Hand-over after my visit to the schools distributor. They want a kit for a small ultrasonic collision avoidance car. Pupils of about ten build it to learn what a sensor, a controller and a motor do. They expect to sell 20,000 kits a year.

**Driving**
- Indoor floors and tables, at 0.25 m/s or more.
- When it meets a wall or box at least 120 mm high, it stops 100 mm short or more, backs off, turns away and drives on.
- It must be able to turn round inside a lane 250 mm wide.
- 4.5 V from AA cells. It must keep its wits on half-used ones.
- One switch cuts off the cells, and a pupil can see how it works. The electronics stay in plain sight.

**Size**
- The built car, with cells, goes into a storage bay 140 mm long, 135 mm wide and 110 mm high, with the switch in either position.
- No more than 250 g.

**Building system**
- It must fit the sets the schools own: holes every 8 mm; beams 7.4 mm high and 7.8 mm thick; round holes 4.9 mm, counterbored 6.2 mm by 0.8 mm; cross axles 4.8 mm over ribs 1.8 mm thick.
- Pupils build it and take it apart by hand, with no push above 30 N. A small screwdriver is allowed; soldering in class is not.
- At least ten free holes at the back for pupils' own additions, up to 20 g.

**Rough handling**
- A hand pressing on the cells with 50 N, and a thumb on the rearmost cell with 20 N.
- A 20 N push rearward against the front end at floor level.
- A wheel held still, with 0.08 N m on it.
- The car shoved along by hand, switched off, with 20 N in strokes of about a second.

---

**Turning in a 250 mm lane**

The lane settles the layout. Suppose I use one motor and steered front wheels, on a wheelbase of only 75 mm. At 30° of lock the middle of the rear axle then runs on a radius of 75 / tan 30° = 130 mm, so the path alone is 260 mm across. I take two gear motors with one wheel each and run them against each other. The car pivots midway between its wheels. Its farthest point is the sensor's front, about 104 mm away, so it sweeps about 210 mm.

It needs a third support. Fixed front wheels would scrub sideways in every turn, and a castor adds a swivel and the room to swing it. I let the nose slide on the floor, 90 mm ahead of the wheel axis. To keep it light, the cells sit at the back, centred 6.5 mm ahead of that axis as the car stands, which puts 93% of their weight on the tyres.

The motors are bought 48:1 units that turn at 150 rpm and can be counted on for 0.04 N m on three AA cells. On 41 mm tyres that is π × 0.041 × 150 / 60 = 0.32 m/s. The car weighs 2.2 N. Even with half of that on the nose and a friction of 0.3, the drag is 0.33 N, or 0.0034 N m per wheel. With all the weight on the tyres and a friction of 0.8, they slip at 2.2 × 0.8 × 0.0205 / 2 = 0.018 N m each, just under the rated 0.02 N m.

**Getting the nose down to the floor**

Three cross axles tie the frame, at 0, 16 and 48 mm from the front one. On them sit four beams, 12 and 28 mm either side of the middle. With straight beams the nose would hang from two pins in one level row, 8 mm apart and 48 mm above its tip. The 20 N push would load each pin with 20 × 48 / 8 = 120 N. I bend the beams twice by 45°, so that they step 16 mm forward and 16 mm down. The pins then sit one above the other, the lower one 24 mm above the tip's centre, and the larger load falls to 20 × 32 / 8 = 80 N.

If the two inner beams take the whole moment, each carries 480 N mm. At a pin hole the section modulus is about 45 mm³, so the stress is about 11 MPa. The slot in the bend adds local bending, and I put the peak there under 20 MPa. ABS yields near 40 MPa.

**Holding the motors against that push**

The same push reaches the motor holders as 20 × 48 = 960 N mm. With one axle through each holder, that axle would have to resist it by twisting, which a cross section does badly. I add a short axle 8 mm ahead of the rear one and run both through the holders and all four beams. The moment becomes a couple of 960 / 8 / 2 = 60 N on each axle at each holder. Over the axle's 14 mm² that is about 4 MPa of shear.

A hand on the cells splays the wheels. Of the 50 N, 23 N goes up through each wheel, 26.5 mm outside its holder's middle, which makes 610 N mm. Thicker holders would only stiffen the lugs. A tie between the holders, 24 mm below the axles, takes the load directly: 610 / 24 = 25 N at most, and I estimate 21 N once the lugs share it. The tie is a brass M3 standoff 15 mm long. The M3 × 30 bolts that lock the motors into their holders screw into its two ends, so it costs no extra fastener.

The holders' lugs run back under the rear cell, and four small screws fix the battery holder to them. A thumb on the rear cell therefore presses on a seat and does not prise a screw.

The wheel's 23 N also bends the motor's nylon shaft, 16.7 mm from the gearbox collar: 384 N mm on 10.4 mm³, or 37 MPa. This is the most stressed place in the drive.

**Fits for ten-year-old hands**

At 80,000 frame beams and 200,000 bushes a year, every plastic piece of ours is injection moulded. Beams, nose, board block, bushes, wheels and holders are ABS. The axles, snap pins and wheel adapters are acetal, because they slide and spring. Beams are cored between their holes to even out the walls, and they part in the middle of their thickness, so both faces look alike.

Cross holes are 0.1 mm larger than the axle, and in the through holes two short ribs grip it by 0.03 mm, or 0.08 mm in the bushes. The moulds must hold 0.01 mm there. I estimate pushes of 7 to 14 N for single pieces, 25 N for an adapter on its motor and 20 N for a holder on its two axles or for the rear axle through both inner beams. Where the moulds run tight, these last two take 27 N. Ribs that grip by 0.04 mm would bring them to 2 × 18 = 36 N there, which is too much for a pupil.

**Cells, board and sensor**

The battery holder is a bought unit for three AA cells with a knife switch, whose blade shows plainly whether the circuit is open. A slide switch would be lower but hides its contacts. The control board lies uncovered above the front axles. The ultrasonic module plugs upright into a socket at its front edge. A bracket would guard the module, but adds a piece in front of what the pupils should see.

Each motor has its own four-transistor bridge. On half-used cells I expect a motor start to pull the supply to about 2.9 V, so a step-up converter holds 5.1 V for the controller and sensor. A shoved car generates up to 4.5 / 0.32 = 14 V for each m/s. A 5.6 V Zener diode clamps that, carrying an estimated 1.2 A, too much for towing; whether it stands short strokes is not shown.

Two leads run from the battery holder round its front wall to a screw terminal. Each motor's pair comes up between the bushes to a keyed plug at the board's left edge. The leads are soldered to the motors before packing.

**Building it, and taking it apart**

The motors slide into their holders first. The board block takes two axles, then the inner beams, nose and snap pins. The rear and short axles, inner bushes and motor holders follow, then the standoff and its bolts. These go in before the wheels, while the way to the bolts is open. Outer beams, bushes, tail beams, adapters and wheels come next, then battery holder, board, plugs, sensor and cells. A new motor means unscrewing the battery holder and taking that side of the frame off.

**Check against the brief**

The changes named below for table edges, held wheel, shoving and the sensor's pins are still missing from the model that follows. They hold up its release.

- Speed: met by calculation on fresh cells, about 0.29 m/s with the nose dragging. The motors' own fuses will take some of that, so it is to be tested with them in. Half-used cells, at about 3.6 V, give only 0.23 m/s; the distributor must say whether 0.25 m/s holds there too.
- Stopping 100 mm short: to be tested. The firmware, still to be written, must measure every 60 ms and stop at 250 mm. The car covers 19 mm between readings. Backing off, turning away and driving on wait for the same firmware.
- Obstacles 120 mm high: to be tested. The sensor sits about 85 mm up and looks 4.6° upward, so its axis is at about 105 mm at that range. Low objects and table edges go unseen, so for tables the car needs a downward sensor, or the distributor must agree to a rim at least 120 mm high.
- Lane: met, about 210 mm.
- 4.5 V: met with three cells. Half-used cells: to be tested.
- Switch and visible electronics: met. A hard shove can still wake the board with the switch open, until the relay below is fitted.
- Size: met, 126 × 121 × 100 mm with the knife upright.
- Mass: met on an estimate of 225 g, which leaves 25 g for the relay, the fuses and the other parts to come.
- Building system: met, with 4.9 mm holes every 8 mm, counterbored 6.2 by 0.8 mm, beams 7.4 by 7.8 mm, and axles 4.8 mm over 1.8 mm ribs.
- Push under 30 N: to be tested. The tightest ribs grip by 0.03 + 0.01 = 0.04 mm, where the holder and the rear axle take an estimated 2 × 13.5 = 27 N. An adapter 0.01 mm tighter takes 25 × 0.09 / 0.08 = 28 N, and the bought shaft's tolerance, to be had from its maker, comes on top. Whether the loosest, at 0.02 mm, still hold is to be tested too.
- Screwdriver only, no soldering in class: met.
- Free holes: met. The two tail beams have 14 round ones. Each tail is keyed to one axle, so it suits 20 g and not a tug.
- 50 N on the cells: the frame holds by calculation. The motor shaft's 37 MPa rises under an off-centre hand, and moist nylon can yield near 45 MPa, so its grade must be found out and the shaft tested.
- 20 N on the rear cell: met for strength, under 2 MPa in the lugs. The thumb lies behind the wheel axis, so an unheld car lifts its nose.
- 20 N on the nose: met by calculation.
- Held wheel: missed on heat. The adapter's axle sees about 10 MPa at 0.08 N m, so it holds. Both motors stalled draw 1.3 A, below the 1.5 A fuse, so the firmware must cut them off. If it hangs, they can grow hot enough to burn a pupil. Each motor needs its own resettable fuse, chosen once the running current is measured. It must trip below 1 × 2.9 / 6 = 0.48 A, which a motor that takes 1 A at 6 V still draws when stalled on half-used cells. The fuse's own resistance lowers that current further and has to be counted in.
- Shoving by hand: missed. In a long tow the Zener diode gives off 5.6 × 1.2 = 6.7 W on an open board and can burn a finger. A relay must part the motors from the board while the switch is open, with its coil fed so that turning motors cannot hold it in; its current and room have to be worked out.

The weak spot still open is the sensor. It stands about 9 mm ahead of the nose on four pins, and a hard knock can bend them. Before release it needs a guard, or a support behind its board.

design.py (build123d, millimetres) builds the pieces and their assembly, and ends with product, the parts list, where each made piece names the folder of its shop programs. Its other words: bodies: what moves as one, the first standing still; joins: how the copies of a body hold; joints: a tree, each at 0 in the pose drawn; holds_by: the pair that keeps a setting, or hand, or load; stops: copies that meet at the end of a range; rolls: how it runs on the floor; cables: drawn only; order: each copy with the way it comes from, and how far; show: about six seconds of the product at work; along: threaded on before the wire is fixed; yearly: how many are made in a year; spec: the ratings, loads, sizes and flows of such a product; drives: what moves each axis. Part 1 of 2:

FILE: design.py
"""Ultrasonic collision avoidance car: a kit of beams and cross axles with two geared wheels and a nose skid.

Chassis frame: origin in the middle of the front tie axle, x to the car's left, y rearward, z up.
"""

import math

from build123d import *


# ---- Building system: 8 mm grid, 4.8 mm cross axles and pins
STUD = 8
BEAM_W = 7.4
BEAM_T = 7.8
PIN_HOLE = 4.9
COUNTERBORE = 6.2
COUNTERBORE_DEEP = 0.8
COUNTERBORE_DRAFT = 3
POCKET_W = 4.8  # cored pockets between the holes
POCKET_RING = 7
WEB = 1.4
AXLE_D = 4.8
AXLE_RIB = 1.8
SLIP = 0.1  # a cross hole is this much larger than its axle
GRIP = (0.03, 1.5)  # two ribs in it: closer than the axle is wide by, and long; from moulds true to 0.01 they take 7 to 14 N to push
GRIP_RAMP = 0.6  # at each end of a rib
LEAD_IN = 0.3
FLARE = (0.2, 1.1)  # mouth of a cross hole: wider on each side by, long
DRAFT = 0.7
SLOPE = math.tan(math.radians(DRAFT))

# ---- Frame
RAIL_X = (1.5 * STUD, 3.5 * STUD)  # dark and grey rails
BUSH_X = (2.5 * STUD, 4.5 * STUD)
TAIL_X = 4.5 * STUD
TIE_Y = (0, 2 * STUD, 6 * STUD)
TIE_L = 10 * STUD - 0.2
SHORT_Y = TIE_Y[2] - STUD  # second axle through the rails and the motor holders
SHORT_L = 8 * STUD - 0.2
RAIL_DROP = 2 * STUD  # the double bend steps this far forward and down
RAIL_SLOT = STUD  # from each bend to the slot between them
TAIL_ANGLE = math.degrees(math.atan2(3, 4))
NOSE_T = 2 * STUD - 0.2
NOSE_DROP = 4 * STUD
BUSH_D = 7.4
BUSH_WAIST = 6.6
BUSH_L = 7.9
BUSH_FLANGE = 1.2
BUSH_SLIT = (4, 1.2)
BUSH_GRIP = (0.08, 4)  # its slit waist gives more than a beam's eye: 11 N to push
BUSH_NOTCH = (5.4, 1.4)  # four scallops in the outer flange: diameter, depth
PIN_L = 4 * STUD - 0.2
PIN_BORE = 3
PIN_LIP = 5.2
PIN_LIP_W = 3.6
PIN_RAMPS = (0.5, 0.15, 0.25)  # from the pin's end: lead-in, crest and back of the lip
PIN_SLIT = (7.5, 1.2)

# ---- Screws for plastics, ST2.2
SCREW_D = 2.2
SCREW_HEAD = 4.2
SCREW_PILOT = 1.75
SCREW_CLEAR = 2.4
SCREW_SHORT = 6.5
SCREW_LONG = 13
SUNK_HEAD = 3.8

# ---- Board block and control board
BLOCK_TOP = STUD + BEAM_W / 2
BLOCK_RIB_X = 3.6
BLOCK_WALL = 1.4
BLOCK_TAB = (3, 1.2)  # under the middle hole, between the ribs
BLOCK_HOLE = 6.2  # depth of the holes in its end faces
BOARD_Z = 13
BOARD_W = 40
BOARD_FRONT = -20.5
BOARD_REAR = 37.5
BOARD_T = 1.6
BOARD_CORNER = 1
BOARD_TOP = BOARD_Z + BOARD_T
BOARD_SCREWS = [(-5, STUD), (5, STUD)]
BOSS_D = 4.6
HEADER_PITCH = 2.54
HEADER_PIN = 0.64
SOCKET_AT = (0, -18)
SOCKET_H = 8.5
SOCKET_DEEP = 6.5
TERMINAL_AT = (0, 26)
TERMINAL_PITCH = 5.08
TERMINAL_SIZE = (10.2, 9.8, 13.8)  # MKDS 1,5/2-5,08
TERMINAL_WIRE_Z = 3.8
CLAMP_SIZE = (3.8, 4.8, 5.6)
CLAMP_Z = 1.2
CLAMP_SCREW = (3.6, 5)
JST_AT = [(13.2, 8), (13.2, 0)]  # pins of the left and right motor's sockets
JST_PITCH = 2  # JST PH, side entry
JST_SIZE = (7.6, 5.9, 4.8)
JST_BACK = 1.35
JST_SEAT = 1.4
JST_MATED = 8.25
HEADER_PINS = [((k - 1.5) * HEADER_PITCH, 0) for k in range(4)]
TERMINAL_PINS = [(-TERMINAL_PITCH / 2, 0), (TERMINAL_PITCH / 2, 0)]
JST_PINS = [(0, -JST_PITCH / 2), (0, JST_PITCH / 2)]
BOARD_DRILLS = [(SOCKET_AT, HEADER_PINS, 1), (TERMINAL_AT, TERMINAL_PINS, 1.3), *[(place, JST_PINS, 0.75) for place in JST_AT]]

# ---- Ultrasonic module, HC-SR04
SENSOR_AT = (0, -22.7, 33.5)  # middle of its board's front
SENSOR_SIZE = (45, 20, 1.2)
SENSOR_PIN_DROP = 8.3
CAN_D = 15.5
CAN_L = 12.5
CAN_MOUTH = 12.6
CAN_PITCH = 26
CAN_FLOOR = 5
MESH_PITCH = 1.4
MESH_DEEP = 0.8
CRYSTAL_Y = 7.7
SENSOR_HOLES = (41.4, 16.8)
SENSOR_CHIPS = [(-15, 1, 90), (0, 2, 0), (15, 1, 90)]  # amplifier, controller and transmitter driver

# ---- Wheels
WHEEL_Y = 9 * STUD
WHEEL_Z = -3 * STUD
WHEEL_X = 46.5
WHEEL_T = 4
RIM_D = 39.6
RIM_BORE = 34
GROOVE_D = 37
GROOVE_W = 2.2
TYRE_CORD = 2
TYRE_BORE = 35  # of the O-ring as sold
TYRE_D = GROOVE_D + 2 * TYRE_CORD
SPOKES = 5
STAR_ROOT = 7.5  # radius at which two spokes meet
SPOKE_TIP = 2.6
SPOKE_HOLLOW = [(5, 2.4), (15.5, 0.6)]  # radius and half width at each end
SPOKE_WALL = 1.6
ADAPTER_D = 10
ADAPTER_CORE = 3.2  # cored out behind the socket
ADAPTER_AXLE = 2 * STUD
SOCKET_L = 6.8  # of the adapter
SOCKET_RIB = (1, 2, 1)  # width, crest and ramp of the rib on each flat
SOCKET_GRIP = 0.08  # of the ribs on the shaft: about 25 N to push

# ---- TT gear motor, bought: output axis z, seam on z = 0, motor toward -x
DRIVE_X = 2.5 * STUD
CASE_W = 22.5
CASE_HALF = 9.4
CASE_FRONT = -26.3
CASE_REAR = 11.3
CASE_CORNER = 5
SEAM = 0.2
NECK_END = -37.3
NECK_D = 22.3
NECK_HALF = 8.7
HOOK_X = -32
HOOK_SIZE = (2.6, 4.5, 1.7)
COLLAR_D = 9
COLLAR_H = 0.4
PEG_X = -11
PEG_D = 4
PEG_H = (2, 1.5)  # on the inner and the outer half
MOUNT_HOLES = [(-20.5, -8.75), (-20.5, 8.75)]
MOUNT_D = 3
CASE_SCREWS = [(-21.8, -4.6), (-21.8, 4.6)]
CASE_SCREW_SEAT = 7.4
TAB_X = 14.3
TAB_W = 5.4
TAB_T = 3
SHAFT_D = 5.4
SHAFT_FLATS = 3.7
SHAFT_END = CASE_HALF + 9
SHAFT_BEARING = (5.6, 8)  # bore, and its depth in the inner half
SHAFT_HOLE = (1.8, 7)
MOTOR_FACE = -25.1  # size 130 motor
MOTOR_D = 20
MOTOR_FLATS = 15
MOTOR_L = 25
MOTOR_CAP = 5
MOTOR_BOSS = 10
MOTOR_KEY = (4, 2.5, 1.5)  # of the end cap, in notches of the can: width, length, depth
ROTOR_D = 2
TAG_AT = (-47.5, 6.2, -10)  # tips of the solder tags
STRAP_W = 10
STRAP_T = 0.9
MOTOR_LEAD_D = 0.9
STRAP_HOOK = HOOK_X - MOTOR_FACE + MOTOR_L  # from the motor's end cap
STRAP_L = STRAP_HOOK + HOOK_SIZE[0] / 2 + 2
STRAP_GAP = (NECK_HALF - 0.2, NECK_HALF + 0.05)  # half the gap between its legs, at root and tip

# ---- Motor holder: origin on the wheel axis
HOLDER_WALL = 1.8
HOLDER_PLAY = 0.1
HOLDER_SLOT = 6
HOLDER_ROOM = (CASE_HALF + HOLDER_PLAY, CASE_W / 2 + HOLDER_PLAY, CASE_REAR + HOLDER_PLAY)
HOLDER_REAR = HOLDER_ROOM[2] + HOLDER_WALL
GUIDE_W = 1.2
GUIDE_Z = 9
TAB_WINDOW = (TAB_T + HOLDER_PLAY, 7)
EAR_D = 6.6  # ears on the rear wall, each side of the gear motor's tab
EAR_HOLE = 3.3
HEXAGON_STANDOFF_M = 3  # standoff between the two holders' ears: thread
HEXAGON_STANDOFF_L = 15  # length
HEXAGON_STANDOFF_AF = 5.5  # width across flats
HEXAGON_STANDOFF_DEPTH = HEXAGON_STANDOFF_L / 2  # tapped right through
EAR_X = DRIVE_X - HEXAGON_STANDOFF_L / 2
BOLT_D = HEXAGON_STANDOFF_M
BOLT_L = 30
BOLT_HEAD = (5.6, 2.4)
LUG_AXLES = [SHORT_Y - WHEEL_Y, TIE_Y[2] - WHEEL_Y]
LUG_HOLES = [-2 * STUD, 0]
LUG_END = STUD  # under the rear cell
LUG_WEB = (CASE_FRONT + 1, BEAM_W / 2 - STUD)  # front and rear of the web that it stands on
LUG_FOOT = (4, 1.2)  # spreads the lug's load over the top wall

# ---- Battery holder, 3 x AA
TRAY_Y = 62.5
TRAY_SIZE = (57, 47, 16)
TRAY_WALL = 1.5
TRAY_SEAT = TRAY_WALL - 0.1  # top of its sunk screws
TRAY_SIDE_H = 14.3
TRAY_NOTCH = 19
TRAY_RIB = (9.5, 65)  # the ribs between the cells dip to this height, on this radius
TRAY_EYE = (-20, 12.5, 1.6)  # hole in the front corner of each end wall: y, z, diameter
CELL_D = 14.3
CELL_L = 50.3
CELL_BAY = 14.6  # IEC R6 cells are 14.5 at most
CELL_PITCH = 15
CELL_Z = TRAY_WALL + CELL_D / 2
CELL_ROWS = [(-CELL_PITCH, 1), (0, -1), (CELL_PITCH, 1)]  # place, and the way that plus points
TRAY_SCREWS = [(x, y) for x in (DRIVE_X, -DRIVE_X) for y in (0, CELL_PITCH)]
CONTACT_T = 0.4
CONTACT_X = TRAY_SIZE[0] / 2 - TRAY_WALL - CONTACT_T
KNIFE_AT = (-24.5, -CELL_PITCH, 19)  # over the front cell's spring
KNIFE_SIZE = (0.5, 4, 29)
KNIFE_CLIP_Y = 10  # over the rear cell's spring
KNIFE_SHELF = 14  # underside of the posts for pivot and clip
KNIFE_TAG = 2  # the clip's solder tag stands out so far

# ---- Stance: the car rests on its tyres and on the tip of its nose
SKID_RUN = WHEEL_Y + RAIL_DROP
SKID_DROP = WHEEL_Z + RAIL_DROP + NOSE_DROP
PITCH = math.atan2(SKID_DROP, SKID_RUN) - math.asin((TYRE_D - BEAM_W) / 2 / math.hypot(SKID_DROP, SKID_RUN))
RIDE = TYRE_D / 2 + WHEEL_Y * math.sin(PITCH) - WHEEL_Z * math.cos(PITCH)
CHASSIS = Location((0, 0, RIDE), (-math.degrees(PITCH), 0, 0))

UP = (Align.CENTER, Align.CENTER, Align.MIN)
DOWN = (Align.CENTER, Align.CENTER, Align.MAX)
OUT = (Align.MIN, Align.CENTER, Align.CENTER)
OUT_UP = (Align.MIN, Align.CENTER, Align.MIN)
REARWARD = (Align.CENTER, Align.MAX, Align.CENTER)


# ---- Shared sketches and features


def cross(more=0.0):
    """Section of the 4.8 mm cross axle."""
    with BuildSketch() as section:
        Rectangle(2 * AXLE_D, AXLE_RIB + more)
        Rectangle(AXLE_RIB + more, 2 * AXLE_D)
        fillet(section.vertices().sort_by_distance((0, 0, 0))[:4], 0.3)
        Circle((AXLE_D + more) / 2, mode=Mode.INTERSECT)
    return section.sketch


def flatted(diameter, flats):
    """A circle with two flats, above and below."""
    with BuildSketch() as section:
        Circle(diameter / 2)
        Rectangle(2 * diameter, flats, mode=Mode.INTERSECT)
    return section.sketch


def band(path, width):
    """A strip with round ends along a path."""
    with BuildSketch() as strip:
        for a, b in zip(path, path[1:]):
            SlotCenterPoint((Vector(a) + Vector(b)) / 2, b, width)
    return strip.sketch


def pockets(path, holes, slot=None):
    """The waisted pockets that core a beam out between its holes."""
    with BuildSketch() as cores:
        add(band(path, POCKET_W))
        with Locations(*holes):
            Circle(POCKET_RING / 2, mode=Mode.SUBTRACT)
        if slot:
            add(band(slot, POCKET_RING), mode=Mode.SUBTRACT)
    return cores.sketch


def cross_hole(length, mouths=(1, -1), grip=GRIP):
    """The room of a cross hole along z, flared at its mouths. The axle slides in it; in a through hole two ribs grip its tips and spring the eye oval."""
    flare = min(FLARE[1], length / 7)
    land = {side: length / 2 - flare * (side in mouths) for side in (1, -1)}
    crest, foot, reach = (AXLE_D - grip[0]) / 2, (AXLE_D + SLIP) / 2 + 0.05, grip[1] / 2
    with BuildPart() as room:
        with BuildSketch(Plane.XY.offset(-land[-1])):
            add(cross(SLIP))
        extrude(amount=land[1] + land[-1])
        for side in mouths:
            for z, more in ((land[side], SLIP), (length / 2, SLIP + 2 * FLARE[0])):
                with BuildSketch(Plane.XY.offset(side * z)):
                    add(cross(more))
            loft()
        if len(mouths) == 2:
            for turn in (-45, 135):
                with BuildSketch(Plane.XZ.rotated((0, 0, turn))):
                    Polygon((crest, reach), (crest, -reach), (foot, -reach - GRIP_RAMP), (foot, reach + GRIP_RAMP), align=None)
                revolve(axis=Axis.Z, revolution_arc=90, mode=Mode.SUBTRACT)
    return room.part


def cored(diameter, depth):
    """The room of a drafted core pin: its mouth on z = 0, its nominal size at the far end."""
    with BuildPart() as room:
        Cone(diameter / 2 + depth * SLOPE, diameter / 2, depth, align=UP)
    return room.part


def beam(path, rounds, crosses=(), slot=None, thickness=BEAM_T):
    """A perforated beam, parted in the middle of its thickness. A cross hole is a place and a turn."""
    with BuildPart() as part:
        extrude(band(path, BEAM_W), amount=thickness / 2, both=True, taper=DRAFT)
        with BuildSketch():
            with Locations(*rounds):
                Circle(PIN_HOLE / 2)
            if slot:
                add(band(slot, PIN_HOLE))
        extrude(amount=thickness / 2, both=True, taper=-DRAFT, mode=Mode.SUBTRACT)
        for side in (1, -1):
            face = Plane.XY.offset(side * thickness / 2)
            with BuildSketch(face):
                with Locations(*rounds):
                    Circle(COUNTERBORE / 2)
                if slot:
                    add(band(slot, COUNTERBORE))
            extrude(amount=-side * COUNTERBORE_DEEP, taper=COUNTERBORE_DRAFT, mode=Mode.SUBTRACT)
            with BuildSketch(face):
                add(pockets(path, [*rounds, *[place for place, _ in crosses]], slot))
            extrude(amount=-side * (thickness - WEB) / 2, taper=DRAFT, mode=Mode.SUBTRACT)
        for place, turn in crosses:
            with Locations(Location(place, turn)):
                add(cross_hole(thickness), mode=Mode.SUBTRACT)
    return part.part


def cross_rod(start, end):
    """A length of cross axle along x, with both ends led in."""
    with BuildPart() as rod:
        with Locations(((start + end) / 2, 0, 0)):
            Cylinder(AXLE_D / 2 + 0.1, end - start, rotation=(0, 90, 0))
        chamfer(rod.edges().filter_by(GeomType.CIRCLE), 0.7)
        with BuildSketch(Plane.YZ.offset(start)):
            add(cross())
        extrude(amount=end - start, mode=Mode.INTERSECT)
    return rod.part


# ---- Frame pieces


def make_rail():
    knee, toe = (-RAIL_DROP, -RAIL_DROP), (-RAIL_DROP, -RAIL_DROP - 2 * STUD)
    run = RAIL_SLOT * math.cos(math.radians(45))
    rounds = [*[(k * STUD, 0) for k in range(6)], knee, (-RAIL_DROP, -RAIL_DROP - STUD)]
    slot = [(-run, -run), (run - RAIL_DROP, run - RAIL_DROP)]
    return beam([(TIE_Y[2], 0), (0, 0), knee, toe], rounds, [((TIE_Y[2], 0), 0), (toe, 0)], slot)


def make_tail():
    rise = Vector(STUD, 0).rotate(Axis.Z, TAIL_ANGLE)
    holes = [(0, 0), (0, STUD), *[(k * rise.X, 2 * STUD + k * rise.Y) for k in range(7)]]
    return beam([holes[0], holes[2], holes[-1]], holes[1:-1], [(holes[0], 0), (holes[-1], TAIL_ANGLE)])


def make_nose():
    holes = [(2 * STUD, 0), (STUD, 0), *[(0, -k * STUD) for k in range(5)]]
    return beam([holes[0], (0, 0), (0, -NOSE_DROP)], holes, thickness=NOSE_T)


def make_tie_axle():
    return cross_rod(-TIE_L / 2, TIE_L / 2)


def make_short_axle():
    """With the rear tie axle it takes the frame's pitching moment as a couple: 20 N on the nose's tip is 60 N of shear on each axle at each holder."""
    return cross_rod(-SHORT_L / 2, SHORT_L / 2)


def make_bush():
    end, flange = BUSH_L / 2, BUSH_L / 2 - BUSH_FLANGE
    with BuildPart() as bush:
        with BuildSketch():
            half = [(end, 0), (end, BUSH_D / 2 - 0.2), (end - 0.2, BUSH_D / 2), (flange + 0.2, BUSH_D / 2), (flange, BUSH_WAIST / 2)]
            Polygon(*half, *[(-x, r) for x, r in reversed(half)], align=None)
        revolve(axis=Axis.X)
        with Locations(Plane.YZ):
            add(cross_hole(BUSH_L, grip=BUSH_GRIP), mode=Mode.SUBTRACT)
        with BuildSketch():
            SlotOverall(*BUSH_SLIT)  # lets the waist spring
        extrude(amount=BUSH_D, both=True, mode=Mode.SUBTRACT)
        with BuildSketch(Plane.YZ.offset(end)):
            with GridLocations(STUD, STUD, 2, 2):
                Circle(BUSH_NOTCH[0] / 2)
        extrude(amount=-BUSH_NOTCH[1], mode=Mode.SUBTRACT)
    return bush.part


def make_snap_pin():
    """Each prong closes by 0.2 of the 0.6 that the slit allows; the lips slope both ways, so that the pin pushes in and out by hand."""
    end, (lead_in, crest, back) = PIN_L / 2, PIN_RAMPS
    tip = [(end, PIN_BORE / 2), (end, AXLE_D / 2 - 0.2)]
    with BuildPart() as pin:
        with BuildSketch():
            lip = [*tip, (end - lead_in, PIN_LIP / 2), (end - lead_in - crest, PIN_LIP / 2), (end - lead_in - crest - back, AXLE_D / 2)]
            Polygon((0, PIN_BORE / 2), *lip, *[(-x, r) for x, r in reversed(lip)], align=None)
        revolve(axis=Axis.X)
        Box(PIN_L, 2 * PIN_LIP, PIN_LIP_W, mode=Mode.INTERSECT)
        with BuildSketch():
            half = [*tip, (end - lead_in / 2, AXLE_D / 2)]
            Polygon((0, PIN_BORE / 2 - end * SLOPE), *half, *[(-x, r) for x, r in reversed(half)], align=None)
        revolve(axis=Axis.X)
        with BuildSketch():
            with Locations((end, 0), (-end, 0)):
                SlotOverall(2 * PIN_SLIT[0], PIN_SLIT[1])
        extrude(amount=PIN_LIP, both=True, mode=Mode.SUBTRACT)
    return pin.part


def deck_room():
    """The hollow under the deck of the board block."""
    with BuildPart() as room:
        with BuildSketch(Plane.XY.offset(-BEAM_W)):
            with Locations((0, TIE_Y[1] / 2)):
                Rectangle(2 * STUD + 3.4, TIE_Y[1] - BEAM_T + 0.8)
        extrude(amount=BEAM_W + BLOCK_TOP - BLOCK_WALL, taper=2 * DRAFT)
        chamfer(room.faces().sort_by(Axis.Z)[-1].edges().filter_by(Axis.Y), 1)
    return room.part


def make_board_block():
    """Two cross blocks on the front tie axles, bridged by the deck that carries the board."""
    front, middle, neck = -BEAM_T / 2, TIE_Y[1] / 2, STUD - BEAM_W / 2
    row = [(-STUD, STUD), (0, STUD), (STUD, STUD)]
    face = Plane.XZ.offset(-front)
    with BuildPart() as block:
        with BuildSketch(face):
            add(band([row[0], row[2]], BEAM_W))
        extrude(amount=front - middle)
        with BuildSketch(Plane.YZ):  # tube on the axle, filled up to the deck on its inner side
            Circle(BEAM_W / 2)
            with Locations((-BLOCK_WALL / 2, 0)):
                Rectangle(BEAM_T / 2 + BLOCK_WALL / 2, neck + 1, align=Align.MIN)
        extrude(amount=NOSE_T / 2, both=True)
        with Locations((-BLOCK_RIB_X, 0, 0), (BLOCK_RIB_X, 0, 0)):
            Box(BLOCK_WALL, BEAM_T / 2, neck, align=(Align.CENTER, Align.MAX, Align.MIN))
        with Locations((0, front, neck)):
            Box(BLOCK_TAB[0], BEAM_T / 2, BLOCK_TAB[1], align=(Align.CENTER, Align.MIN, Align.MAX))
        with Locations((0, front, BLOCK_TOP)):
            Box(2 * STUD - 1, BLOCK_WALL, BOARD_Z - BLOCK_TOP, align=(Align.CENTER, Align.MIN, Align.MIN))  # ledge under the board
        with Locations(Plane.YZ):
            add(cross_hole(NOSE_T), mode=Mode.SUBTRACT)
        with Locations(face.offset(-BLOCK_HOLE / 2)):
            with Locations(row[0], row[2]):
                add(cross_hole(BLOCK_HOLE, mouths=(1,)), mode=Mode.SUBTRACT)
        with BuildSketch(face):
            add(pockets([row[0], row[2]], row))
            with Locations(row[1]):
                Circle(PIN_HOLE / 2 + BLOCK_HOLE * SLOPE)
        extrude(amount=-BLOCK_HOLE, taper=DRAFT, mode=Mode.SUBTRACT)
        with BuildSketch(face):
            with Locations(row[1]):
                Circle(COUNTERBORE / 2)
        extrude(amount=-COUNTERBORE_DEEP, mode=Mode.SUBTRACT)
        mirror(about=Plane.XZ.offset(-middle))
        add(deck_room(), mode=Mode.SUBTRACT)
        with Locations(*[(x, y, STUD) for x, y in BOARD_SCREWS]):
            Cylinder(BOSS_D / 2, BOARD_Z - STUD, align=UP)
        with Locations(*[Location((x, y, BOARD_Z), (180, 0, 0)) for x, y in BOARD_SCREWS]):
            add(cored(SCREW_PILOT, BOARD_Z - STUD), mode=Mode.SUBTRACT)
    return block.part


def holder_room(past=1.0):
    """The drafted room of a TT gear motor in its holder, with grooves for its collar and a window for its tab, less eight ribs that guide it."""
    wide, high, rear = HOLDER_ROOM
    guide, groove = rear - CASE_FRONT - 1.5, COLLAR_D / 2 + 2 * HOLDER_PLAY
    with BuildPart() as room:
        with BuildSketch(Plane.XZ.offset(-rear)):
            RectangleRounded(2 * wide, 2 * high, 0.5)
        extrude(amount=rear - CASE_FRONT + past, taper=-DRAFT)
        with BuildSketch(Plane.XZ.offset(-groove)):
            Rectangle(2 * (wide + COLLAR_H), 2 * groove)
        extrude(amount=groove - CASE_FRONT + past, taper=-0.5)
        with BuildSketch(Plane.XZ.offset(-TAB_X - EAR_D / 2 - 0.2)):
            Rectangle(*TAB_WINDOW)
        extrude(amount=EAR_D + 1, taper=-0.5)
        with Locations(*[(x, rear, z) for x in (-wide / 2, wide / 2) for z in (high + 0.5, -high - 0.5)]):
            Box(GUIDE_W, guide, 1, align=REARWARD, mode=Mode.SUBTRACT)
        with Locations(*[(x, rear, z) for x in (wide + 0.5, -wide - 0.5) for z in (-GUIDE_Z, GUIDE_Z)]):
            Box(1, guide, GUIDE_W, align=REARWARD, mode=Mode.SUBTRACT)
    return room.part


def make_motor_holder():
    """A slotted sleeve: the gear motor slides in from the front, and a bolt through the ears and its tab locks it.

    The bolts and the standoff tie the two holders together below the battery tray: 50 N on the cells is 21 N of pull in that tie.
    """
    wide, high, rear = HOLDER_ROOM
    top = high + HOLDER_WALL
    axles, holes, end = [(y, -WHEEL_Z) for y in LUG_AXLES], [(y, -WHEEL_Z) for y in LUG_HOLES], (LUG_END, -WHEEL_Z)
    with BuildPart() as holder:
        with BuildSketch(Plane.YZ) as side:
            with Locations((CASE_FRONT, 0)):
                Rectangle(HOLDER_REAR - CASE_FRONT, 2 * top, align=(Align.MIN, Align.CENTER))
            fillet(side.vertices().group_by(Axis.X)[-1], 2)
        extrude(amount=wide + HOLDER_WALL, both=True, taper=DRAFT)
        with BuildSketch(Plane.YZ):
            with Locations((TAB_X, 0)):
                Circle(EAR_D / 2)
        extrude(amount=EAR_X, both=True, taper=DRAFT)
        with BuildSketch(Plane.YZ) as lug:  # lies between the rails, and runs on under the battery tray
            add(band([axles[0], end], BEAM_W))
            with Locations((LUG_WEB[0], high + 1)):
                Rectangle(LUG_WEB[1] - LUG_WEB[0], -WHEEL_Z - high - 1, align=(Align.MIN, Align.MIN))
            fillet(lug.vertices().filter_by(lambda v: abs(v.Y + WHEEL_Z + BEAM_W / 2) < 1e-6 and axles[0][0] + 1 < v.X < LUG_END - 1), 1.5)
        extrude(amount=BEAM_T / 2, both=True, taper=DRAFT)
        with BuildSketch(Plane.XY.offset(top - 0.2)):
            with Locations((0, LUG_WEB[0])):
                Rectangle(BEAM_T + 2 * LUG_FOOT[0], LUG_WEB[1] - LUG_WEB[0] + LUG_FOOT[0] + 1, align=(Align.CENTER, Align.MIN))
        extrude(amount=LUG_FOOT[1], taper=68)
        for way in (1, -1):
            face = Plane.YZ.offset(way * BEAM_T / 2)
            with BuildSketch(face):
                with Locations((sum(LUG_WEB) / 2, (top - WHEEL_Z - BEAM_W / 2) / 2)):
                    RectangleRounded(LUG_WEB[1] - LUG_WEB[0] - 2 * HOLDER_WALL, POCKET_W, 1)
                add(pockets([axles[0], holes[0]], [*axles, holes[0]]))
            extrude(amount=-way * (BEAM_T - WEB) / 2, taper=DRAFT, mode=Mode.SUBTRACT)
            with BuildSketch(face):  # shallow beside the tray's screws
                add(pockets([holes[0], end], holes))
            extrude(amount=-way * (BEAM_T / 2 - SCREW_D), taper=DRAFT, mode=Mode.SUBTRACT)
        with Locations(Plane.YZ), Locations(*axles):
            add(cross_hole(BEAM_T), mode=Mode.SUBTRACT)
        with BuildSketch(Plane.YZ):
            with Locations(*holes):
                Circle(PIN_HOLE / 2)
            with Locations((TAB_X, 0)):
                Circle(EAR_HOLE / 2)
        extrude(amount=EAR_X, both=True, taper=-DRAFT, mode=Mode.SUBTRACT)
        with Locations(*[Location((way * EAR_X, TAB_X, 0), (0, -way * 90, 0)) for way in (1, -1)]):
            Cone(EAR_HOLE / 2 + EAR_X * SLOPE + LEAD_IN, EAR_HOLE / 2, EAR_X * SLOPE + LEAD_IN, align=UP, mode=Mode.SUBTRACT)
        with Locations(*[(0, TRAY_Y + y - WHEEL_Y, BEAM_W / 2 - WHEEL_Z) for x, y in TRAY_SCREWS if x > 0]):
            Cylinder(SCREW_PILOT / 2, SCREW_SHORT - 0.3, align=DOWN, mode=Mode.SUBTRACT)
        add(holder_room(), mode=Mode.SUBTRACT)
        with BuildSketch(Plane.YZ):
            Circle(HOLDER_SLOT / 2)
            Rectangle(-2 * CASE_FRONT, HOLDER_SLOT, align=(Align.MAX, Align.CENTER))
            with Locations((CASE_FRONT, 0)):
                Rectangle(HOLDER_SLOT - 0.8, HOLDER_SLOT - 0.8, rotation=45)  # lead-in
        extrude(amount=2 * wide, both=True, mode=Mode.SUBTRACT)
    return holder.part


# ---- Wheel pieces


def make_adapter():
    """Socket for the TT shaft, 5.4 with flats 3.7 apart, on a cross axle; x = 0 is the wheel's seat.

    The shaft slides in to the socket's floor; its flats drive, and a short rib on each keeps the adapter on.
    """
    floor = DRIVE_X + SHAFT_END - WHEEL_X + WHEEL_T / 2
    mouth, (wide, crest, ramp) = floor - SOCKET_L, SOCKET_RIB
    low, high = (SHAFT_FLATS - SOCKET_GRIP) / 2, (SHAFT_FLATS + SLIP) / 2 + 0.05
    with BuildPart() as adapter:
        with BuildSketch():
            Polygon((mouth, 0), (0, 0), (0, AXLE_D / 2 + 0.6), (-0.1, ADAPTER_D / 2 - 0.4), (-0.5, ADAPTER_D / 2), (mouth + 0.1, ADAPTER_D / 2), (mouth, AXLE_D / 2 + 0.8), align=None)
        revolve(axis=Axis.X)
        add(cross_rod(-1, ADAPTER_AXLE))
        with BuildSketch(Plane.YZ.offset(mouth)):
            add(flatted(SHAFT_D + SLIP, SHAFT_FLATS + SLIP))
        extrude(amount=SOCKET_L, mode=Mode.SUBTRACT)
        with Locations(Plane.YZ.offset(mouth)):
            add(cored(ADAPTER_CORE, -mouth - 2), mode=Mode.SUBTRACT)
        chamfer(adapter.faces().filter_by(Axis.X).sort_by(Axis.X)[0].inner_wires()[0].edges(), LEAD_IN)
        for side in (1, -1):
            with BuildSketch(Plane.XZ):
                Polygon((floor, side * low), (floor, side * high), (floor - crest - ramp, side * high), (floor - crest, side * low), align=None)
            extrude(amount=wide / 2, both=True)
    return adapter.part


def star():
    """Five spokes that narrow from the hub to the rim."""
    corners = [(RIM_D / 2 - 2, -SPOKE_TIP / 2), (RIM_D / 2 - 2, SPOKE_TIP / 2), Vector(STAR_ROOT, 0).rotate(Axis.Z, 180 / SPOKES)]
    with BuildSketch() as spokes:
        Polygon(*[Vector(corner).rotate(Axis.Z, k * 360 / SPOKES) for k in range(SPOKES) for corner in corners], align=None)
    return spokes.sketch


def make_wheel():
    with BuildPart() as wheel:
        Cylinder(RIM_D / 2, WHEEL_T)
        chamfer(wheel.edges().filter_by(GeomType.CIRCLE), 0.2)
        with BuildSketch():
            Circle(RIM_D)
            Circle(GROOVE_D / 2, mode=Mode.SUBTRACT)
        extrude(amount=GROOVE_W / 2, both=True, mode=Mode.SUBTRACT)
        with BuildSketch() as windows:
            Circle(RIM_BORE / 2)
            add(star(), mode=Mode.SUBTRACT)
            fillet(windows.vertices(), 0.8)
        extrude(amount=WHEEL_T, both=True, mode=Mode.SUBTRACT)
        with BuildSketch(Plane.XY.offset(-WHEEL_T / 2)) as hollows:  # the spokes are hollow on the inner side
            with PolarLocations(0, SPOKES):
                Polygon(*[(r, -half) for r, half in SPOKE_HOLLOW], *reversed(SPOKE_HOLLOW), align=None)
            fillet(hollows.vertices(), 0.5)
        extrude(amount=WHEEL_T - SPOKE_WALL, mode=Mode.SUBTRACT)
        add(cross_hole(WHEEL_T), mode=Mode.SUBTRACT)
    return wheel.part


def make_control_board():
    with BuildPart() as board:
        with BuildSketch():
            with Locations((0, (BOARD_FRONT + BOARD_REAR) / 2)):
                RectangleRounded(BOARD_W, BOARD_REAR - BOARD_FRONT, BOARD_CORNER)
            with Locations(*BOARD_SCREWS):
                Circle(SCREW_CLEAR / 2, mode=Mode.SUBTRACT)
            for place, pins, drill in BOARD_DRILLS:
                with Locations(place), Locations(*pins):
                    Circle(drill / 2, mode=Mode.SUBTRACT)
        extrude(amount=BOARD_T)
    return board.part


# ---- Bought parts


def make_tyre():
    """An O-ring, drawn as the wheel's groove stretches it."""
    with BuildPart() as tyre:
        Torus((GROOVE_D + TYRE_CORD) / 2, TYRE_CORD / 2)
    return tyre.part


def case_shell(peg):
    """What both halves of the TT gear motor's case share; the seam lies on z = 0. Its gears stay undrawn."""
    with BuildPart() as shell:
        with BuildSketch() as outline:
            with Locations((CASE_FRONT, 0)):
                Rectangle(CASE_REAR - CASE_FRONT, CASE_W, align=(Align.MIN, Align.CENTER))
            fillet(outline.vertices().group_by(Axis.X)[-1], CASE_CORNER)
        extrude(amount=CASE_HALF)
        chamfer(shell.faces().sort_by(Axis.Z)[-1].edges(), 0.5)
        chamfer(shell.faces().sort_by(Axis.Z)[0].edges(), SEAM)
        with BuildSketch(Plane.YZ.offset(NECK_END)):
            add(flatted(NECK_D, 2 * NECK_HALF))
            with Locations((-NECK_D / 2, 0), (NECK_D / 2, 0)):
                Rectangle(2 * SEAM, 2 * SEAM, rotation=45, mode=Mode.SUBTRACT)
            Rectangle(NECK_D, NECK_D, align=(Align.CENTER, Align.MIN), mode=Mode.INTERSECT)
        extrude(amount=CASE_FRONT + 1 - NECK_END)
        with BuildSketch(Plane.XZ):  # hook for the strap, ramped toward the motor
            with Locations((HOOK_X, NECK_HALF)):
                Polygon((-HOOK_SIZE[0] / 2, 0), (HOOK_SIZE[0] / 2, 0), (HOOK_SIZE[0] / 2, HOOK_SIZE[2]), (HOOK_SIZE[0] / 2 - 0.6, HOOK_SIZE[2]), align=None)
        extrude(amount=HOOK_SIZE[1] / 2, both=True)
        with BuildSketch():
            SlotCenterPoint((CASE_REAR, 0), (TAB_X, 0), TAB_W)
            with Locations((TAB_X, 0)):
                Circle(MOUNT_D / 2, mode=Mode.SUBTRACT)
        extrude(amount=TAB_T / 2)
        with Locations((PEG_X, 0, CASE_HALF)):
            Cylinder(PEG_D / 2, peg, align=UP)
        with BuildSketch(Plane.YZ.offset(MOTOR_FACE)):
            add(flatted(MOTOR_D, MOTOR_FLATS))
        extrude(amount=-MOTOR_L, mode=Mode.SUBTRACT)
        with Locations(*MOUNT_HOLES):
            Cylinder(MOUNT_D / 2, CASE_HALF, align=UP, mode=Mode.SUBTRACT)
        with Locations(*CASE_SCREWS):
            Cylinder(SCREW_D / 2, CASE_SCREW_SEAT, align=UP, mode=Mode.SUBTRACT)
        Cylinder(SHAFT_BEARING[0] / 2, SHAFT_BEARING[1], align=UP, mode=Mode.SUBTRACT)
    return shell.part


def make_gear_case():
    return case_shell(PEG_H[0])


def make_gear_cover():
    with BuildPart() as cover:
        add(case_shell(PEG_H[1]))
        with Locations((0, 0, CASE_HALF)):
            Cylinder(COLLAR_D / 2, COLLAR_H, align=UP)
        Cylinder(SHAFT_BEARING[0] / 2, SHAFT_END, align=UP, mode=Mode.SUBTRACT)
        with Locations(*[(x, y, CASE_SCREW_SEAT) for x, y in CASE_SCREWS]):
            Cylinder(SCREW_HEAD / 2 + 0.1, CASE_HALF, align=UP, mode=Mode.SUBTRACT)
    return cover.part


def make_output_shaft():
    with BuildPart() as shaft:
        with BuildSketch(Plane.XY.offset(CASE_HALF)):
            add(flatted(SHAFT_D, SHAFT_FLATS))
        extrude(amount=SHAFT_END - CASE_HALF)
        chamfer(shaft.faces().sort_by(Axis.Z)[-1].edges(), LEAD_IN)
        with Locations((0, 0, CASE_HALF)):
            Cylinder(SHAFT_D / 2, CASE_HALF + SHAFT_BEARING[1] - 0.1, align=DOWN)
        with Locations((0, 0, SHAFT_END)):
            Cylinder(SHAFT_HOLE[0] / 2, SHAFT_HOLE[1], align=DOWN, mode=Mode.SUBTRACT)
    return shaft.part


def make_motor_strap():
    """Bears on the motor's end cap (z = 0) and reaches up to the hooks on the gearbox's neck."""
    root, tip = STRAP_GAP
    with BuildPart() as strap:
        with BuildSketch(Plane.XZ) as side:
            half = [(root + STRAP_T, -STRAP_T), (root + STRAP_T, 0.5), (tip + STRAP_T, STRAP_L), (tip, STRAP_L), (root, 0.5), (root, 0)]
            Polygon(*half, *[(-x, z) for x, z in reversed(half)], align=None)
            fillet(side.vertices().group_by(Axis.Y)[0], STRAP_T + 0.4)
            fillet(side.vertices().filter_by(lambda v: abs(v.Y) < 1e-6), 0.4)
        extrude(amount=STRAP_W / 2, both=True)
        Cylinder(MOTOR_BOSS / 2 + 2, STRAP_T, align=DOWN)
        Cylinder(MOTOR_BOSS / 2 + 0.1, STRAP_T, align=DOWN, mode=Mode.SUBTRACT)
        with Locations((0, 0, STRAP_HOOK - 0.15)):
            Box(3 * NECK_HALF, HOOK_SIZE[1] + 0.4, HOOK_SIZE[0] + 0.3, mode=Mode.SUBTRACT)
    return strap.part


def cap_keys():
    """The two keys by which the motor's end cap sits in the can."""
    wide, long, deep = MOTOR_KEY
    with BuildPart() as keys:
        with BuildSketch(Plane.XY.offset(MOTOR_CAP - MOTOR_L)):
            add(flatted(MOTOR_D, wide))
            Circle(MOTOR_D / 2 - deep, mode=Mode.SUBTRACT)
        extrude(amount=long)
    return keys.part


def make_motor_can():
    """Size 130 motor: front face on z = 0, flats above and below in y; the end of its rotor shows in the cap."""
    with BuildPart() as can:
        extrude(flatted(MOTOR_D, MOTOR_FLATS), amount=MOTOR_CAP - MOTOR_L)
        add(cap_keys(), mode=Mode.SUBTRACT)
        Cylinder(ROTOR_D / 2, MOTOR_L + 2.5, align=DOWN)
    return can.part


def make_motor_cap():
    with BuildPart() as cap:
        with BuildSketch(Plane.XY.offset(-MOTOR_L)):
            add(flatted(MOTOR_D, MOTOR_FLATS))
        extrude(amount=MOTOR_CAP)
        fillet(cap.faces().sort_by(Axis.Z)[0].edges(), 0.8)
        with Locations((0, 0, -MOTOR_L)):
            Cylinder(MOTOR_BOSS / 2, 2, align=DOWN)
        chamfer(cap.faces().sort_by(Axis.Z)[0].edges(), 0.4)
        add(cap_keys())
        Cylinder(ROTOR_D / 2 + 0.03, 3 * MOTOR_L, mode=Mode.SUBTRACT)
    return cap.part


def make_motor_tags():
    with BuildPart() as tags:
        with Locations(*[(side * TAG_AT[1], -MOTOR_FLATS / 2, TAG_AT[0] - MOTOR_FACE) for side in (-1, 1)]):
            Box(0.3, -TAG_AT[2] - MOTOR_FLATS / 2, 2, align=REARWARD)
            with Locations((0, -1.6, 0)):
                Cylinder(0.5, 1, rotation=(0, 90, 0), mode=Mode.SUBTRACT)
    return tags.part


def make_hexagon_standoff_standoff():
    up = (Align.CENTER, Align.CENTER, Align.MIN)
    with BuildPart() as standoff:
        Cylinder(0.59 * HEXAGON_STANDOFF_AF, HEXAGON_STANDOFF_L, align=up)
        chamfer(standoff.edges().filter_by(GeomType.CIRCLE), 0.08 * HEXAGON_STANDOFF_AF)  # turned ends, which cut the hexagon's corners
        with BuildSketch():
            RegularPolygon(HEXAGON_STANDOFF_AF / 2, 6, major_radius=False, rotation=30)
        extrude(amount=HEXAGON_STANDOFF_L, mode=Mode.INTERSECT)
        with Locations((0, 0, 0), (0, 0, HEXAGON_STANDOFF_L - HEXAGON_STANDOFF_DEPTH)):
            Cylinder(HEXAGON_STANDOFF_M / 2, HEXAGON_STANDOFF_DEPTH, align=up, mode=Mode.SUBTRACT)  # threads, at their major diameter
    return standoff.part


def make_bolt():
    """Pan head screw ISO 7045, M3."""
    wide, high = BOLT_HEAD
    with BuildPart() as bolt:
        with BuildSketch(Plane.XZ):
            Polygon((0, -BOLT_L), (BOLT_D / 2 - 0.35, -BOLT_L), (BOLT_D / 2, 0.35 - BOLT_L), (BOLT_D / 2, 0), (wide / 2, 0), (wide / 2, 1.1), (wide / 2 - 0.4, high - 0.5), (1.6, high), (0, high), align=None)
        revolve(axis=Axis.Z)
        with Locations((0, 0, high)):
            Box(3, 0.6, 3, mode=Mode.SUBTRACT)
            Box(0.6, 3, 3, mode=Mode.SUBTRACT)
    return bolt.part


def make_screw(length, sunk=False):
    """Tapping screw: a pan head stands on z = 0, a countersunk one ends there."""
    pan = [(SCREW_D / 2, 0), (SCREW_HEAD / 2, 0), (SCREW_HEAD / 2, 1.05), (1.4, 1.8), (0, 1.8)]
    flat = [(SCREW_D / 2, (SCREW_D - SUNK_HEAD) / 2), (SUNK_HEAD / 2, 0), (0, 0)]
    head = flat if sunk else pan
    with BuildPart() as screw:
        with BuildSketch(Plane.XZ):
            Polygon((0, -length), (0.2, -length), (SCREW_D / 2, 1.76 - length), *head, align=None)
        revolve(axis=Axis.Z)
        with Locations((0, 0, head[-1][1])):
            Box(2, 0.5, 1.4, mode=Mode.SUBTRACT)
            Box(0.5, 2, 1.4, mode=Mode.SUBTRACT)
    return screw.part


def make_sensor_board():
    """The module lies with its board's front on z = 0 and its cans toward +z."""
    with BuildPart() as board:
        Box(*SENSOR_SIZE, align=DOWN)
        with GridLocations(*SENSOR_HOLES, 2, 2):
            Cylinder(0.7, 4, mode=Mode.SUBTRACT)
        with Locations((0, -SENSOR_PIN_DROP)), Locations(*HEADER_PINS):
            Cylinder(0.5, 4, mode=Mode.SUBTRACT)
    return board.part


def make_sensor_cans():
    with BuildPart() as cans:
        with GridLocations(CAN_PITCH, 1, 2, 1):
            Cylinder(CAN_D / 2, CAN_L, align=UP)
        fillet(cans.edges().group_by(Axis.Z)[-1], 0.5)
        with Locations((0, 0, CAN_FLOOR)), GridLocations(CAN_PITCH, 1, 2, 1):
            Cylinder(CAN_MOUTH / 2, CAN_L, align=UP, mode=Mode.SUBTRACT)
            Cone(1, 3.5, 3, align=UP)  # radiating cone on the piezo disc
        with BuildSketch():
            with Locations((0, CRYSTAL_Y)):
                SlotOverall(10.5, 3.8)  # crystal
        extrude(amount=3.4)
    return cans.part


def make_sensor_mesh():
    with BuildPart() as mesh:
        with BuildSketch(Plane.XY.offset(CAN_L - MESH_DEEP)):
            Circle(CAN_MOUTH / 2)
            spots = [p for p in GridLocations(MESH_PITCH, MESH_PITCH, 9, 9).local_locations if p.position.length < CAN_MOUTH / 2 - 0.6]
            with Locations(Rot(0, 0, 45)), Locations(*spots):
                Rectangle(0.8, 0.8, mode=Mode.SUBTRACT)
        extrude(amount=0.3)
    return mesh.part


def make_sensor_chips():
    with BuildPart() as chips:
        with Locations((0, 0, -SENSOR_SIZE[2])):
            with Locations(*[Location((x, y), turn) for x, y, turn in SENSOR_CHIPS]):
                Box(8.7, 3.9, 1.6, align=DOWN)  # SOIC-14
            with Locations((0, -SENSOR_PIN_DROP)):
                Box(4 * HEADER_PITCH, 2.5, 2, align=DOWN)  # bar of the header
        with Locations((0, -SENSOR_PIN_DROP)), Locations(*HEADER_PINS):
            Box(HEADER_PIN, HEADER_PIN, 10, mode=Mode.SUBTRACT)
    return chips.part


def make_sensor_pins():
    back = SOCKET_AT[1] - SENSOR_AT[1]
    drop = SENSOR_AT[2] - SENSOR_PIN_DROP - BOARD_TOP - SOCKET_H + SOCKET_DEEP
    with BuildPart() as pins:
        with Locations((0, -SENSOR_PIN_DROP)), Locations(*HEADER_PINS):
            Box(HEADER_PIN, HEADER_PIN, back + HEADER_PIN / 2, align=DOWN)
            with Locations((0, 0, -back)):
                Box(HEADER_PIN, drop, HEADER_PIN, align=REARWARD)
    return pins.part


def make_sensor_socket():
    with BuildPart() as socket:
        Box(4 * HEADER_PITCH, 2.5, SOCKET_H, align=UP)
        with Locations(*HEADER_PINS):
            Box(0.6, 0.25, 3, align=DOWN)
            with Locations((0, 0, SOCKET_H)):
                Box(0.9, HEADER_PIN - 0.06, SOCKET_DEEP, align=DOWN, mode=Mode.SUBTRACT)  # the contact springs grip the pin
                Cone(0.3, 0.9, 0.6, align=DOWN, mode=Mode.SUBTRACT)
    return socket.part


def make_terminal_housing():
    """Screw terminal, 5.08 pitch; the wires enter from +y."""
    wide, deep, high = TERMINAL_SIZE
    with BuildPart() as housing:
        with BuildSketch(Plane.YZ):
            Polygon((-deep / 2, 0), (deep / 2, 0), (deep / 2, 8), (deep / 2 - 1.6, high), (1.2 - deep / 2, high), (-deep / 2, 8), align=None)
        extrude(amount=wide / 2, both=True)
        with Locations(*TERMINAL_PINS):
            with Locations((0, -CLAMP_SIZE[1] / 2, CLAMP_Z)):
                Box(CLAMP_SIZE[0], deep, CLAMP_SIZE[2], align=(Align.CENTER, Align.MIN, Align.MIN), mode=Mode.SUBTRACT)
            with Locations((0, 0, 6)):
                Cylinder(1.9, high, align=UP, mode=Mode.SUBTRACT)
            Cylinder(0.5, 4, mode=Mode.SUBTRACT)
            with Locations((0, -deep / 2, 1.5)):
                Box(1.2, 1, 6, align=UP, mode=Mode.SUBTRACT)
    return housing.part


def make_terminal_clamps():
    with BuildPart() as clamps:
        with Locations(*TERMINAL_PINS):
            with Locations((0, 0, CLAMP_Z)):
                Box(*CLAMP_SIZE, align=UP)
                Cylinder(0.5, 4.8, align=DOWN)
            with Locations((0, 0, TERMINAL_WIRE_Z)):
                Box(2.4, 6, 1.2, mode=Mode.SUBTRACT)
            with Locations((0, 0, CLAMP_Z + CLAMP_SIZE[2] + CLAMP_SCREW[1])):
                Cylinder(CLAMP_SCREW[0] / 2, CLAMP_SCREW[1], align=DOWN)
                Box(4, 0.6, 1.6, mode=Mode.SUBTRACT)
    return clamps.part


def make_motor_socket():
    """Its mouth faces +x."""
    long, wide, high = JST_SIZE
    with BuildPart() as socket:
        with Locations((-JST_BACK, 0, high / 2)):
            Box(long, wide, high, align=OUT)
        with Locations((JST_SEAT, 0, high / 2)):
            Box(long, wide - 1, high - 1.2, align=OUT, mode=Mode.SUBTRACT)
            with Locations((0, 0, high / 2)):
                Box(long, 1.2, 2, align=OUT, mode=Mode.SUBTRACT)  # key slot
        with Locations(*JST_PINS):
            Box(0.5, 0.5, 3.4, align=DOWN)
            with Locations((JST_SEAT, 0, high / 2)):
                Box(3.4, 0.5, 0.5, align=OUT)
    return socket.part


def make_motor_plug():
    _, wide, high = JST_SIZE
    with BuildPart() as plug:
        with Locations((JST_SEAT, 0, high / 2)):
            Box(JST_MATED - JST_SEAT, wide - 0.94, high - 1.2, align=OUT)
            with Locations((0, 0, high / 2 - 0.6)):
                Box(JST_MATED - JST_SEAT, 1, 1, align=OUT)  # key
            with Locations(*JST_PINS):
                Box(4, 0.5, 0.5, align=OUT, mode=Mode.SUBTRACT)
        with Locations((JST_MATED - 0.8, 0, high / 2)):
            Box(0.8, wide, high - 0.4, align=OUT)
    return plug.part


def make_battery_tray():
    (long, wide, high), (blade_x, pivot_y, pivot_z) = TRAY_SIZE, KNIFE_AT
    with BuildPart() as tray:
        with BuildSketch(Plane.YZ) as end:
            Rectangle(wide, high, align=(Align.CENTER, Align.MIN))
            fillet(end.vertices().group_by(Axis.Y)[-1], 4)
        extrude(amount=long / 2, both=True)
        with Locations((0, 0, TRAY_WALL)):
            Box(long - 2 * TRAY_WALL, wide, high, align=UP, mode=Mode.SUBTRACT)
        with BuildSketch(Plane.YZ):  # side walls and ribs, curled over the cells
            with Locations((-CELL_PITCH, CELL_Z), (CELL_PITCH, CELL_Z)):
                Circle(wide / 2 - CELL_PITCH)
            Rectangle(wide, CELL_Z, align=(Align.CENTER, Align.MIN))
            Rectangle(2 * CELL_PITCH, high, align=(Align.CENTER, Align.MIN))
            with Locations(*[(y, TRAY_WALL + CELL_BAY / 2) for y, _ in CELL_ROWS]):
                Circle(CELL_BAY / 2, mode=Mode.SUBTRACT)
                Rectangle(CELL_D - 1, high, align=(Align.CENTER, Align.MIN), mode=Mode.SUBTRACT)
            Rectangle(wide, TRAY_SIDE_H, align=(Align.CENTER, Align.MIN), mode=Mode.INTERSECT)
        extrude(amount=long / 2 - 4, both=True)
        with Locations((0, 0, sum(TRAY_RIB))):
            Cylinder(TRAY_RIB[1], 2 * CELL_PITCH, rotation=(90, 0, 0), mode=Mode.SUBTRACT)
        with Locations((0, -wide / 2, CELL_Z - 2.5), (0, wide / 2, CELL_Z - 2.5)):
            Box(TRAY_NOTCH, CELL_D, high, align=UP, mode=Mode.SUBTRACT)  # room for fingers
        with Locations(*[(x, y, TRAY_SEAT) for x, y in TRAY_SCREWS]):
            CounterSinkHole(SCREW_CLEAR / 2, SUNK_HEAD / 2, counter_sink_angle=90)
            Cylinder(SUNK_HEAD / 2 + 0.3, 2, align=UP, mode=Mode.SUBTRACT)
        with Locations((-long / 2, pivot_y, KNIFE_SHELF)):  # post of the knife's pivot
            Box(long / 2 + blade_x - KNIFE_SIZE[0] / 2 - CONTACT_T, KNIFE_SIZE[1] + 3, pivot_z + 3.5 - KNIFE_SHELF, align=OUT_UP)
        with Locations((-long / 2, pivot_y - KNIFE_SIZE[1] / 2, pivot_z + 2)):  # stop of the open knife
            Box(long / 2 + blade_x + KNIFE_SIZE[0], 1.5, 1.5, align=(Align.MIN, Align.MAX, Align.MIN))
        with Locations((-long / 2, KNIFE_CLIP_Y, KNIFE_SHELF)):  # shelf of its clip
            Box(long / 2 + blade_x + KNIFE_SIZE[0], 4, high - KNIFE_SHELF, align=OUT_UP)
        for side in (1, -1):
            with BuildSketch(Plane.YZ.offset(side * long / 2)):
                with Locations(*[(y, CELL_Z) for y, _ in CELL_ROWS], (pivot_y, pivot_z)):
                    Circle(1)  # for rivets
                with Locations(TRAY_EYE[:2]):
                    Circle(TRAY_EYE[2] / 2)
            extrude(amount=-side * 4, mode=Mode.SUBTRACT)
    return tray.part


def make_battery_contacts():
    """Springs, studs, links, rivets and the knife's pivot and clip: separate conductors drawn as one piece"""
    outside = TRAY_SIZE[0] / 2
    gap = 2 * CONTACT_X - CELL_L
    with BuildPart() as spring:  # free length 8, drawn as the cell presses it
        with BuildLine():
            coil = Helix(pitch=gap / 3, height=gap, radius=4.2, cone_angle=-40)
        with BuildSketch(Plane(coil @ 0, z_dir=coil % 0)):
            Circle(0.3)
        sweep(path=coil, is_frenet=True)
    with BuildPart() as contacts:
        for side, link in ((1, -CELL_PITCH / 2), (-1, CELL_PITCH / 2)):
            with BuildSketch(Plane.YZ.offset(side * CONTACT_X)):
                with Locations(*[(y, CELL_Z) for y, _ in CELL_ROWS]):
                    Circle(4.8)
                with Locations((link, CELL_Z)):
                    Rectangle(CELL_PITCH, 2)
            extrude(amount=side * CONTACT_T)
            with Locations(*[Location((side * outside, y, CELL_Z), (0, side * 90, 0)) for y, _ in CELL_ROWS]):
                Cylinder(1, TRAY_WALL, align=DOWN)
                Cylinder(2.2, CONTACT_T, align=UP)
        with Locations(*[Location((-way * CONTACT_X, y, CELL_Z), (0, way * 90, 0)) for y, way in CELL_ROWS]):
            add(spring.part)
        with BuildSketch(Plane.YZ.offset(-outside)):  # strip from the front cell's spring up to the pivot
            add(band([(KNIFE_AT[1], CELL_Z), KNIFE_AT[1:]], 3))
        extrude(amount=-CONTACT_T)
        with Locations(Plane.YZ.shift_origin((0, *KNIFE_AT[1:])).offset(KNIFE_AT[0])):
            with Locations((0, 0, KNIFE_SIZE[0] / 2)):
                Cylinder(1, outside + KNIFE_AT[0] + KNIFE_SIZE[0] / 2, align=DOWN)
            with Locations(*[(0, 0, side * (KNIFE_SIZE[0] + CONTACT_T) / 2) for side in (1, -1)]):
                Cylinder(1.8, CONTACT_T)
        with Locations((-outside - KNIFE_TAG, KNIFE_CLIP_Y, TRAY_SIZE[2])):
            Box(KNIFE_TAG + outside + KNIFE_AT[0] + KNIFE_SIZE[0] / 2 + CONTACT_T, 4, KNIFE_AT[2] - KNIFE_SIZE[1] / 2 - TRAY_SIZE[2], align=OUT_UP)
        with Locations((KNIFE_AT[0], KNIFE_CLIP_Y, KNIFE_AT[2] - KNIFE_SIZE[1] / 2)):
            Box(KNIFE_SIZE[0] + 2 * CONTACT_T, 4, KNIFE_SIZE[1], align=UP)
            Box(KNIFE_SIZE[0] - 0.06, 4, KNIFE_SIZE[1], align=UP, mode=Mode.SUBTRACT)
    return contacts.part


def make_knife():
    with BuildPart() as knife:
        with BuildSketch(Plane.YZ):
            add(band([(0, 0), (0, KNIFE_SIZE[2])], KNIFE_SIZE[1]))
            Circle(0.98, mode=Mode.SUBTRACT)  # tight on its rivet
        extrude(amount=KNIFE_SIZE[0] / 2, both=True)
    return knife.part


def make_cell():
    with BuildPart() as cell:
        Cylinder(CELL_D / 2, CELL_L - 1.2, align=UP)
        chamfer(cell.edges().filter_by(GeomType.CIRCLE), 0.4)
        Cylinder(2.55, CELL_L, align=UP)
    return cell.part


# ---- Places


def at(x=0.0, y=0.0, z=0.0):
    return CHASSIS * Pos(x, y, z)


def across(x, y, z):
    """For a piece whose holes lie across the car."""
    return at(x, y, z) * Plane.YZ.location


def point(place):
    return list(place.position)


def way(x, y, z, frame=CHASSIS):
    return list((frame * Pos(x, y, z)).position - frame.position)

SIDES = {"left": 1, "right": -1}
AXLES = [at(0, WHEEL_Y, WHEEL_Z) * Rot(0, 90 - 90 * side, 0) for side in SIDES.values()]  # +x points outward
DRIVES = [axle * Pos(DRIVE_X, 0, 0) * Plane.YZ.location for axle in AXLES]
MOTORS = [drive * Plane.YZ.offset(MOTOR_FACE).location for drive in DRIVES]
WHEELS = [axle * Pos(WHEEL_X, 0, 0) * Plane.YZ.location for axle in AXLES]
TRAY = at(0, TRAY_Y, BEAM_W / 2)
SENSOR = at(*SENSOR_AT) * Plane.XZ.location

if __name__ == "__main__":
    rail, tail, tie_axle, bush, snap_pin = make_rail(), make_tail(), make_tie_axle(), make_bush(), make_snap_pin()
    holder, adapter, wheel, tyre = make_motor_holder(), make_adapter(), make_wheel(), make_tyre()
    case, cover, strap = make_gear_case(), make_gear_cover(), make_motor_strap()
    shaft, can, cap, tags = make_output_shaft(), make_motor_can(), make_motor_cap(), make_motor_tags()
    bolt, cell, mesh = make_bolt(), make_cell(), make_sensor_mesh()
    case_screw, board_screw, tray_screw = make_screw(SCREW_LONG), make_screw(SCREW_SHORT), make_screw(SCREW_SHORT, sunk=True)
    socket, plug = make_motor_socket(), make_motor_plug()
    assembly = Compound(children=[
        at() * make_board_block(),  # Board block-1
        *[at(0, y) * tie_axle for y in TIE_Y],  # Tie axle
        at(0, SHORT_Y) * make_short_axle(),  # Short axle-1
        *[across(side * RAIL_X[0], 0, 0) * rail for side in SIDES.values()],  # Dark rail
        *[across(side * RAIL_X[1], 0, 0) * rail for side in SIDES.values()],  # Grey rail
        *[across(side * TAIL_X, TIE_Y[2], 0) * tail for side in SIDES.values()],  # Tail beam
        across(0, -RAIL_DROP, -RAIL_DROP) * make_nose(),  # Nose-1
        *[at(0, -RAIL_DROP, -RAIL_DROP - k * STUD) * snap_pin for k in range(2)],  # Snap pin
        *[at(side * x, y) * Rot(0, 90 - 90 * side, 0) * bush for x in BUSH_X for side in SIDES.values() for y in TIE_Y[:2]],  # Bush
        *[axle * Pos(WHEEL_X + (WHEEL_T + BUSH_L) / 2, 0, 0) * bush for axle in AXLES],  # Bush
        *[at(side * DRIVE_X, WHEEL_Y, WHEEL_Z) * holder for side in SIDES.values()],  # Motor holder
        *[drive * Rot(180, 0, 0) * case for drive in DRIVES],  # Gear case
        *[drive * cover for drive in DRIVES],  # Gear cover
        *[drive * Pos(x, y, CASE_SCREW_SEAT) * case_screw for drive in DRIVES for x, y in CASE_SCREWS],  # Case screw
        *[drive * shaft for drive in DRIVES],  # Output shaft
        *[motor * can for motor in MOTORS],  # Motor can
        *[motor * cap for motor in MOTORS],  # Motor cap
        *[motor * tags for motor in MOTORS],  # Motor tags
        *[motor * Location((0, 0, -MOTOR_L), (0, 0, 90)) * strap for motor in MOTORS],  # Motor strap
        across(EAR_X - DRIVE_X, WHEEL_Y + TAB_X, WHEEL_Z) * make_hexagon_standoff_standoff(),  # Standoff-1
        *[drive * Pos(TAB_X, 0, EAR_X) * bolt for drive in DRIVES],  # Motor bolt
        *[axle * Pos(WHEEL_X - WHEEL_T / 2, 0, 0) * adapter for axle in AXLES],  # Adapter
        *[place * wheel for place in WHEELS],  # Wheel
        *[place * tyre for place in WHEELS],  # Tyre
        TRAY * make_battery_tray(),  # Battery tray-1
        TRAY * make_battery_contacts(),  # Battery contacts-1
        TRAY * Pos(KNIFE_AT) * make_knife(),  # Knife-1
        *[TRAY * Pos(x, y, TRAY_SEAT) * tray_screw for x, y in TRAY_SCREWS],  # Tray screw
        *[TRAY * Location((plus * (CONTACT_X - CELL_L), y, CELL_Z), (0, plus * 90, 0)) * cell for y, plus in CELL_ROWS],  # Cell
        at(z=BOARD_Z) * make_control_board(),  # Control board-1
        *[at(x, y, BOARD_TOP) * board_screw for x, y in BOARD_SCREWS],  # Board screw
        at(*SOCKET_AT, BOARD_TOP) * make_sensor_socket(),  # Sensor socket-1
        at(*TERMINAL_AT, BOARD_TOP) * make_terminal_housing(),  # Terminal housing-1
        at(*TERMINAL_AT, BOARD_TOP) * make_terminal_clamps(),  # Terminal clamps-1
        *[at(x, y, BOARD_TOP) * socket for x, y in JST_AT],  # Motor socket
        *[at(x, y, BOARD_TOP) * plug for x, y in JST_AT],  # Motor plug
        SENSOR * make_sensor_board(),  # Sensor board-1
        SENSOR * make_sensor_cans(),  # Sensor cans-1
        *[SENSOR * Pos(side * CAN_PITCH / 2, 0, 0) * mesh for side in SIDES.values()],  # Sensor mesh
        SENSOR * make_sensor_chips(),  # Sensor chips-1
        SENSOR * make_sensor_pins(),  # Sensor pins-1
    ])


# ---- Product


def lead(diameter, colour, *corners):
    """A wire through corners of the chassis frame, bent round each with a radius of three and a half diameters."""
    corners, radius = [Vector(corner) for corner in corners], 3.5 * diameter
    runs = [(b - a).normalized() for a, b in zip(corners, corners[1:])]
    through = [(corners[0], runs[0])]
    for corner, before, after in zip(corners[1:], runs, runs[1:]):
        reach = radius * math.tan(math.radians(before.get_angle(after)) / 2)
        through += [(corner - before * reach, before), (corner + after * reach, after)]
    through.append((corners[-1], runs[-1]))
    return {"d": diameter, "finish": f"{colour} pvc", "through": [["frame", point(at(*place)), way(*run)] for place, run in through]}
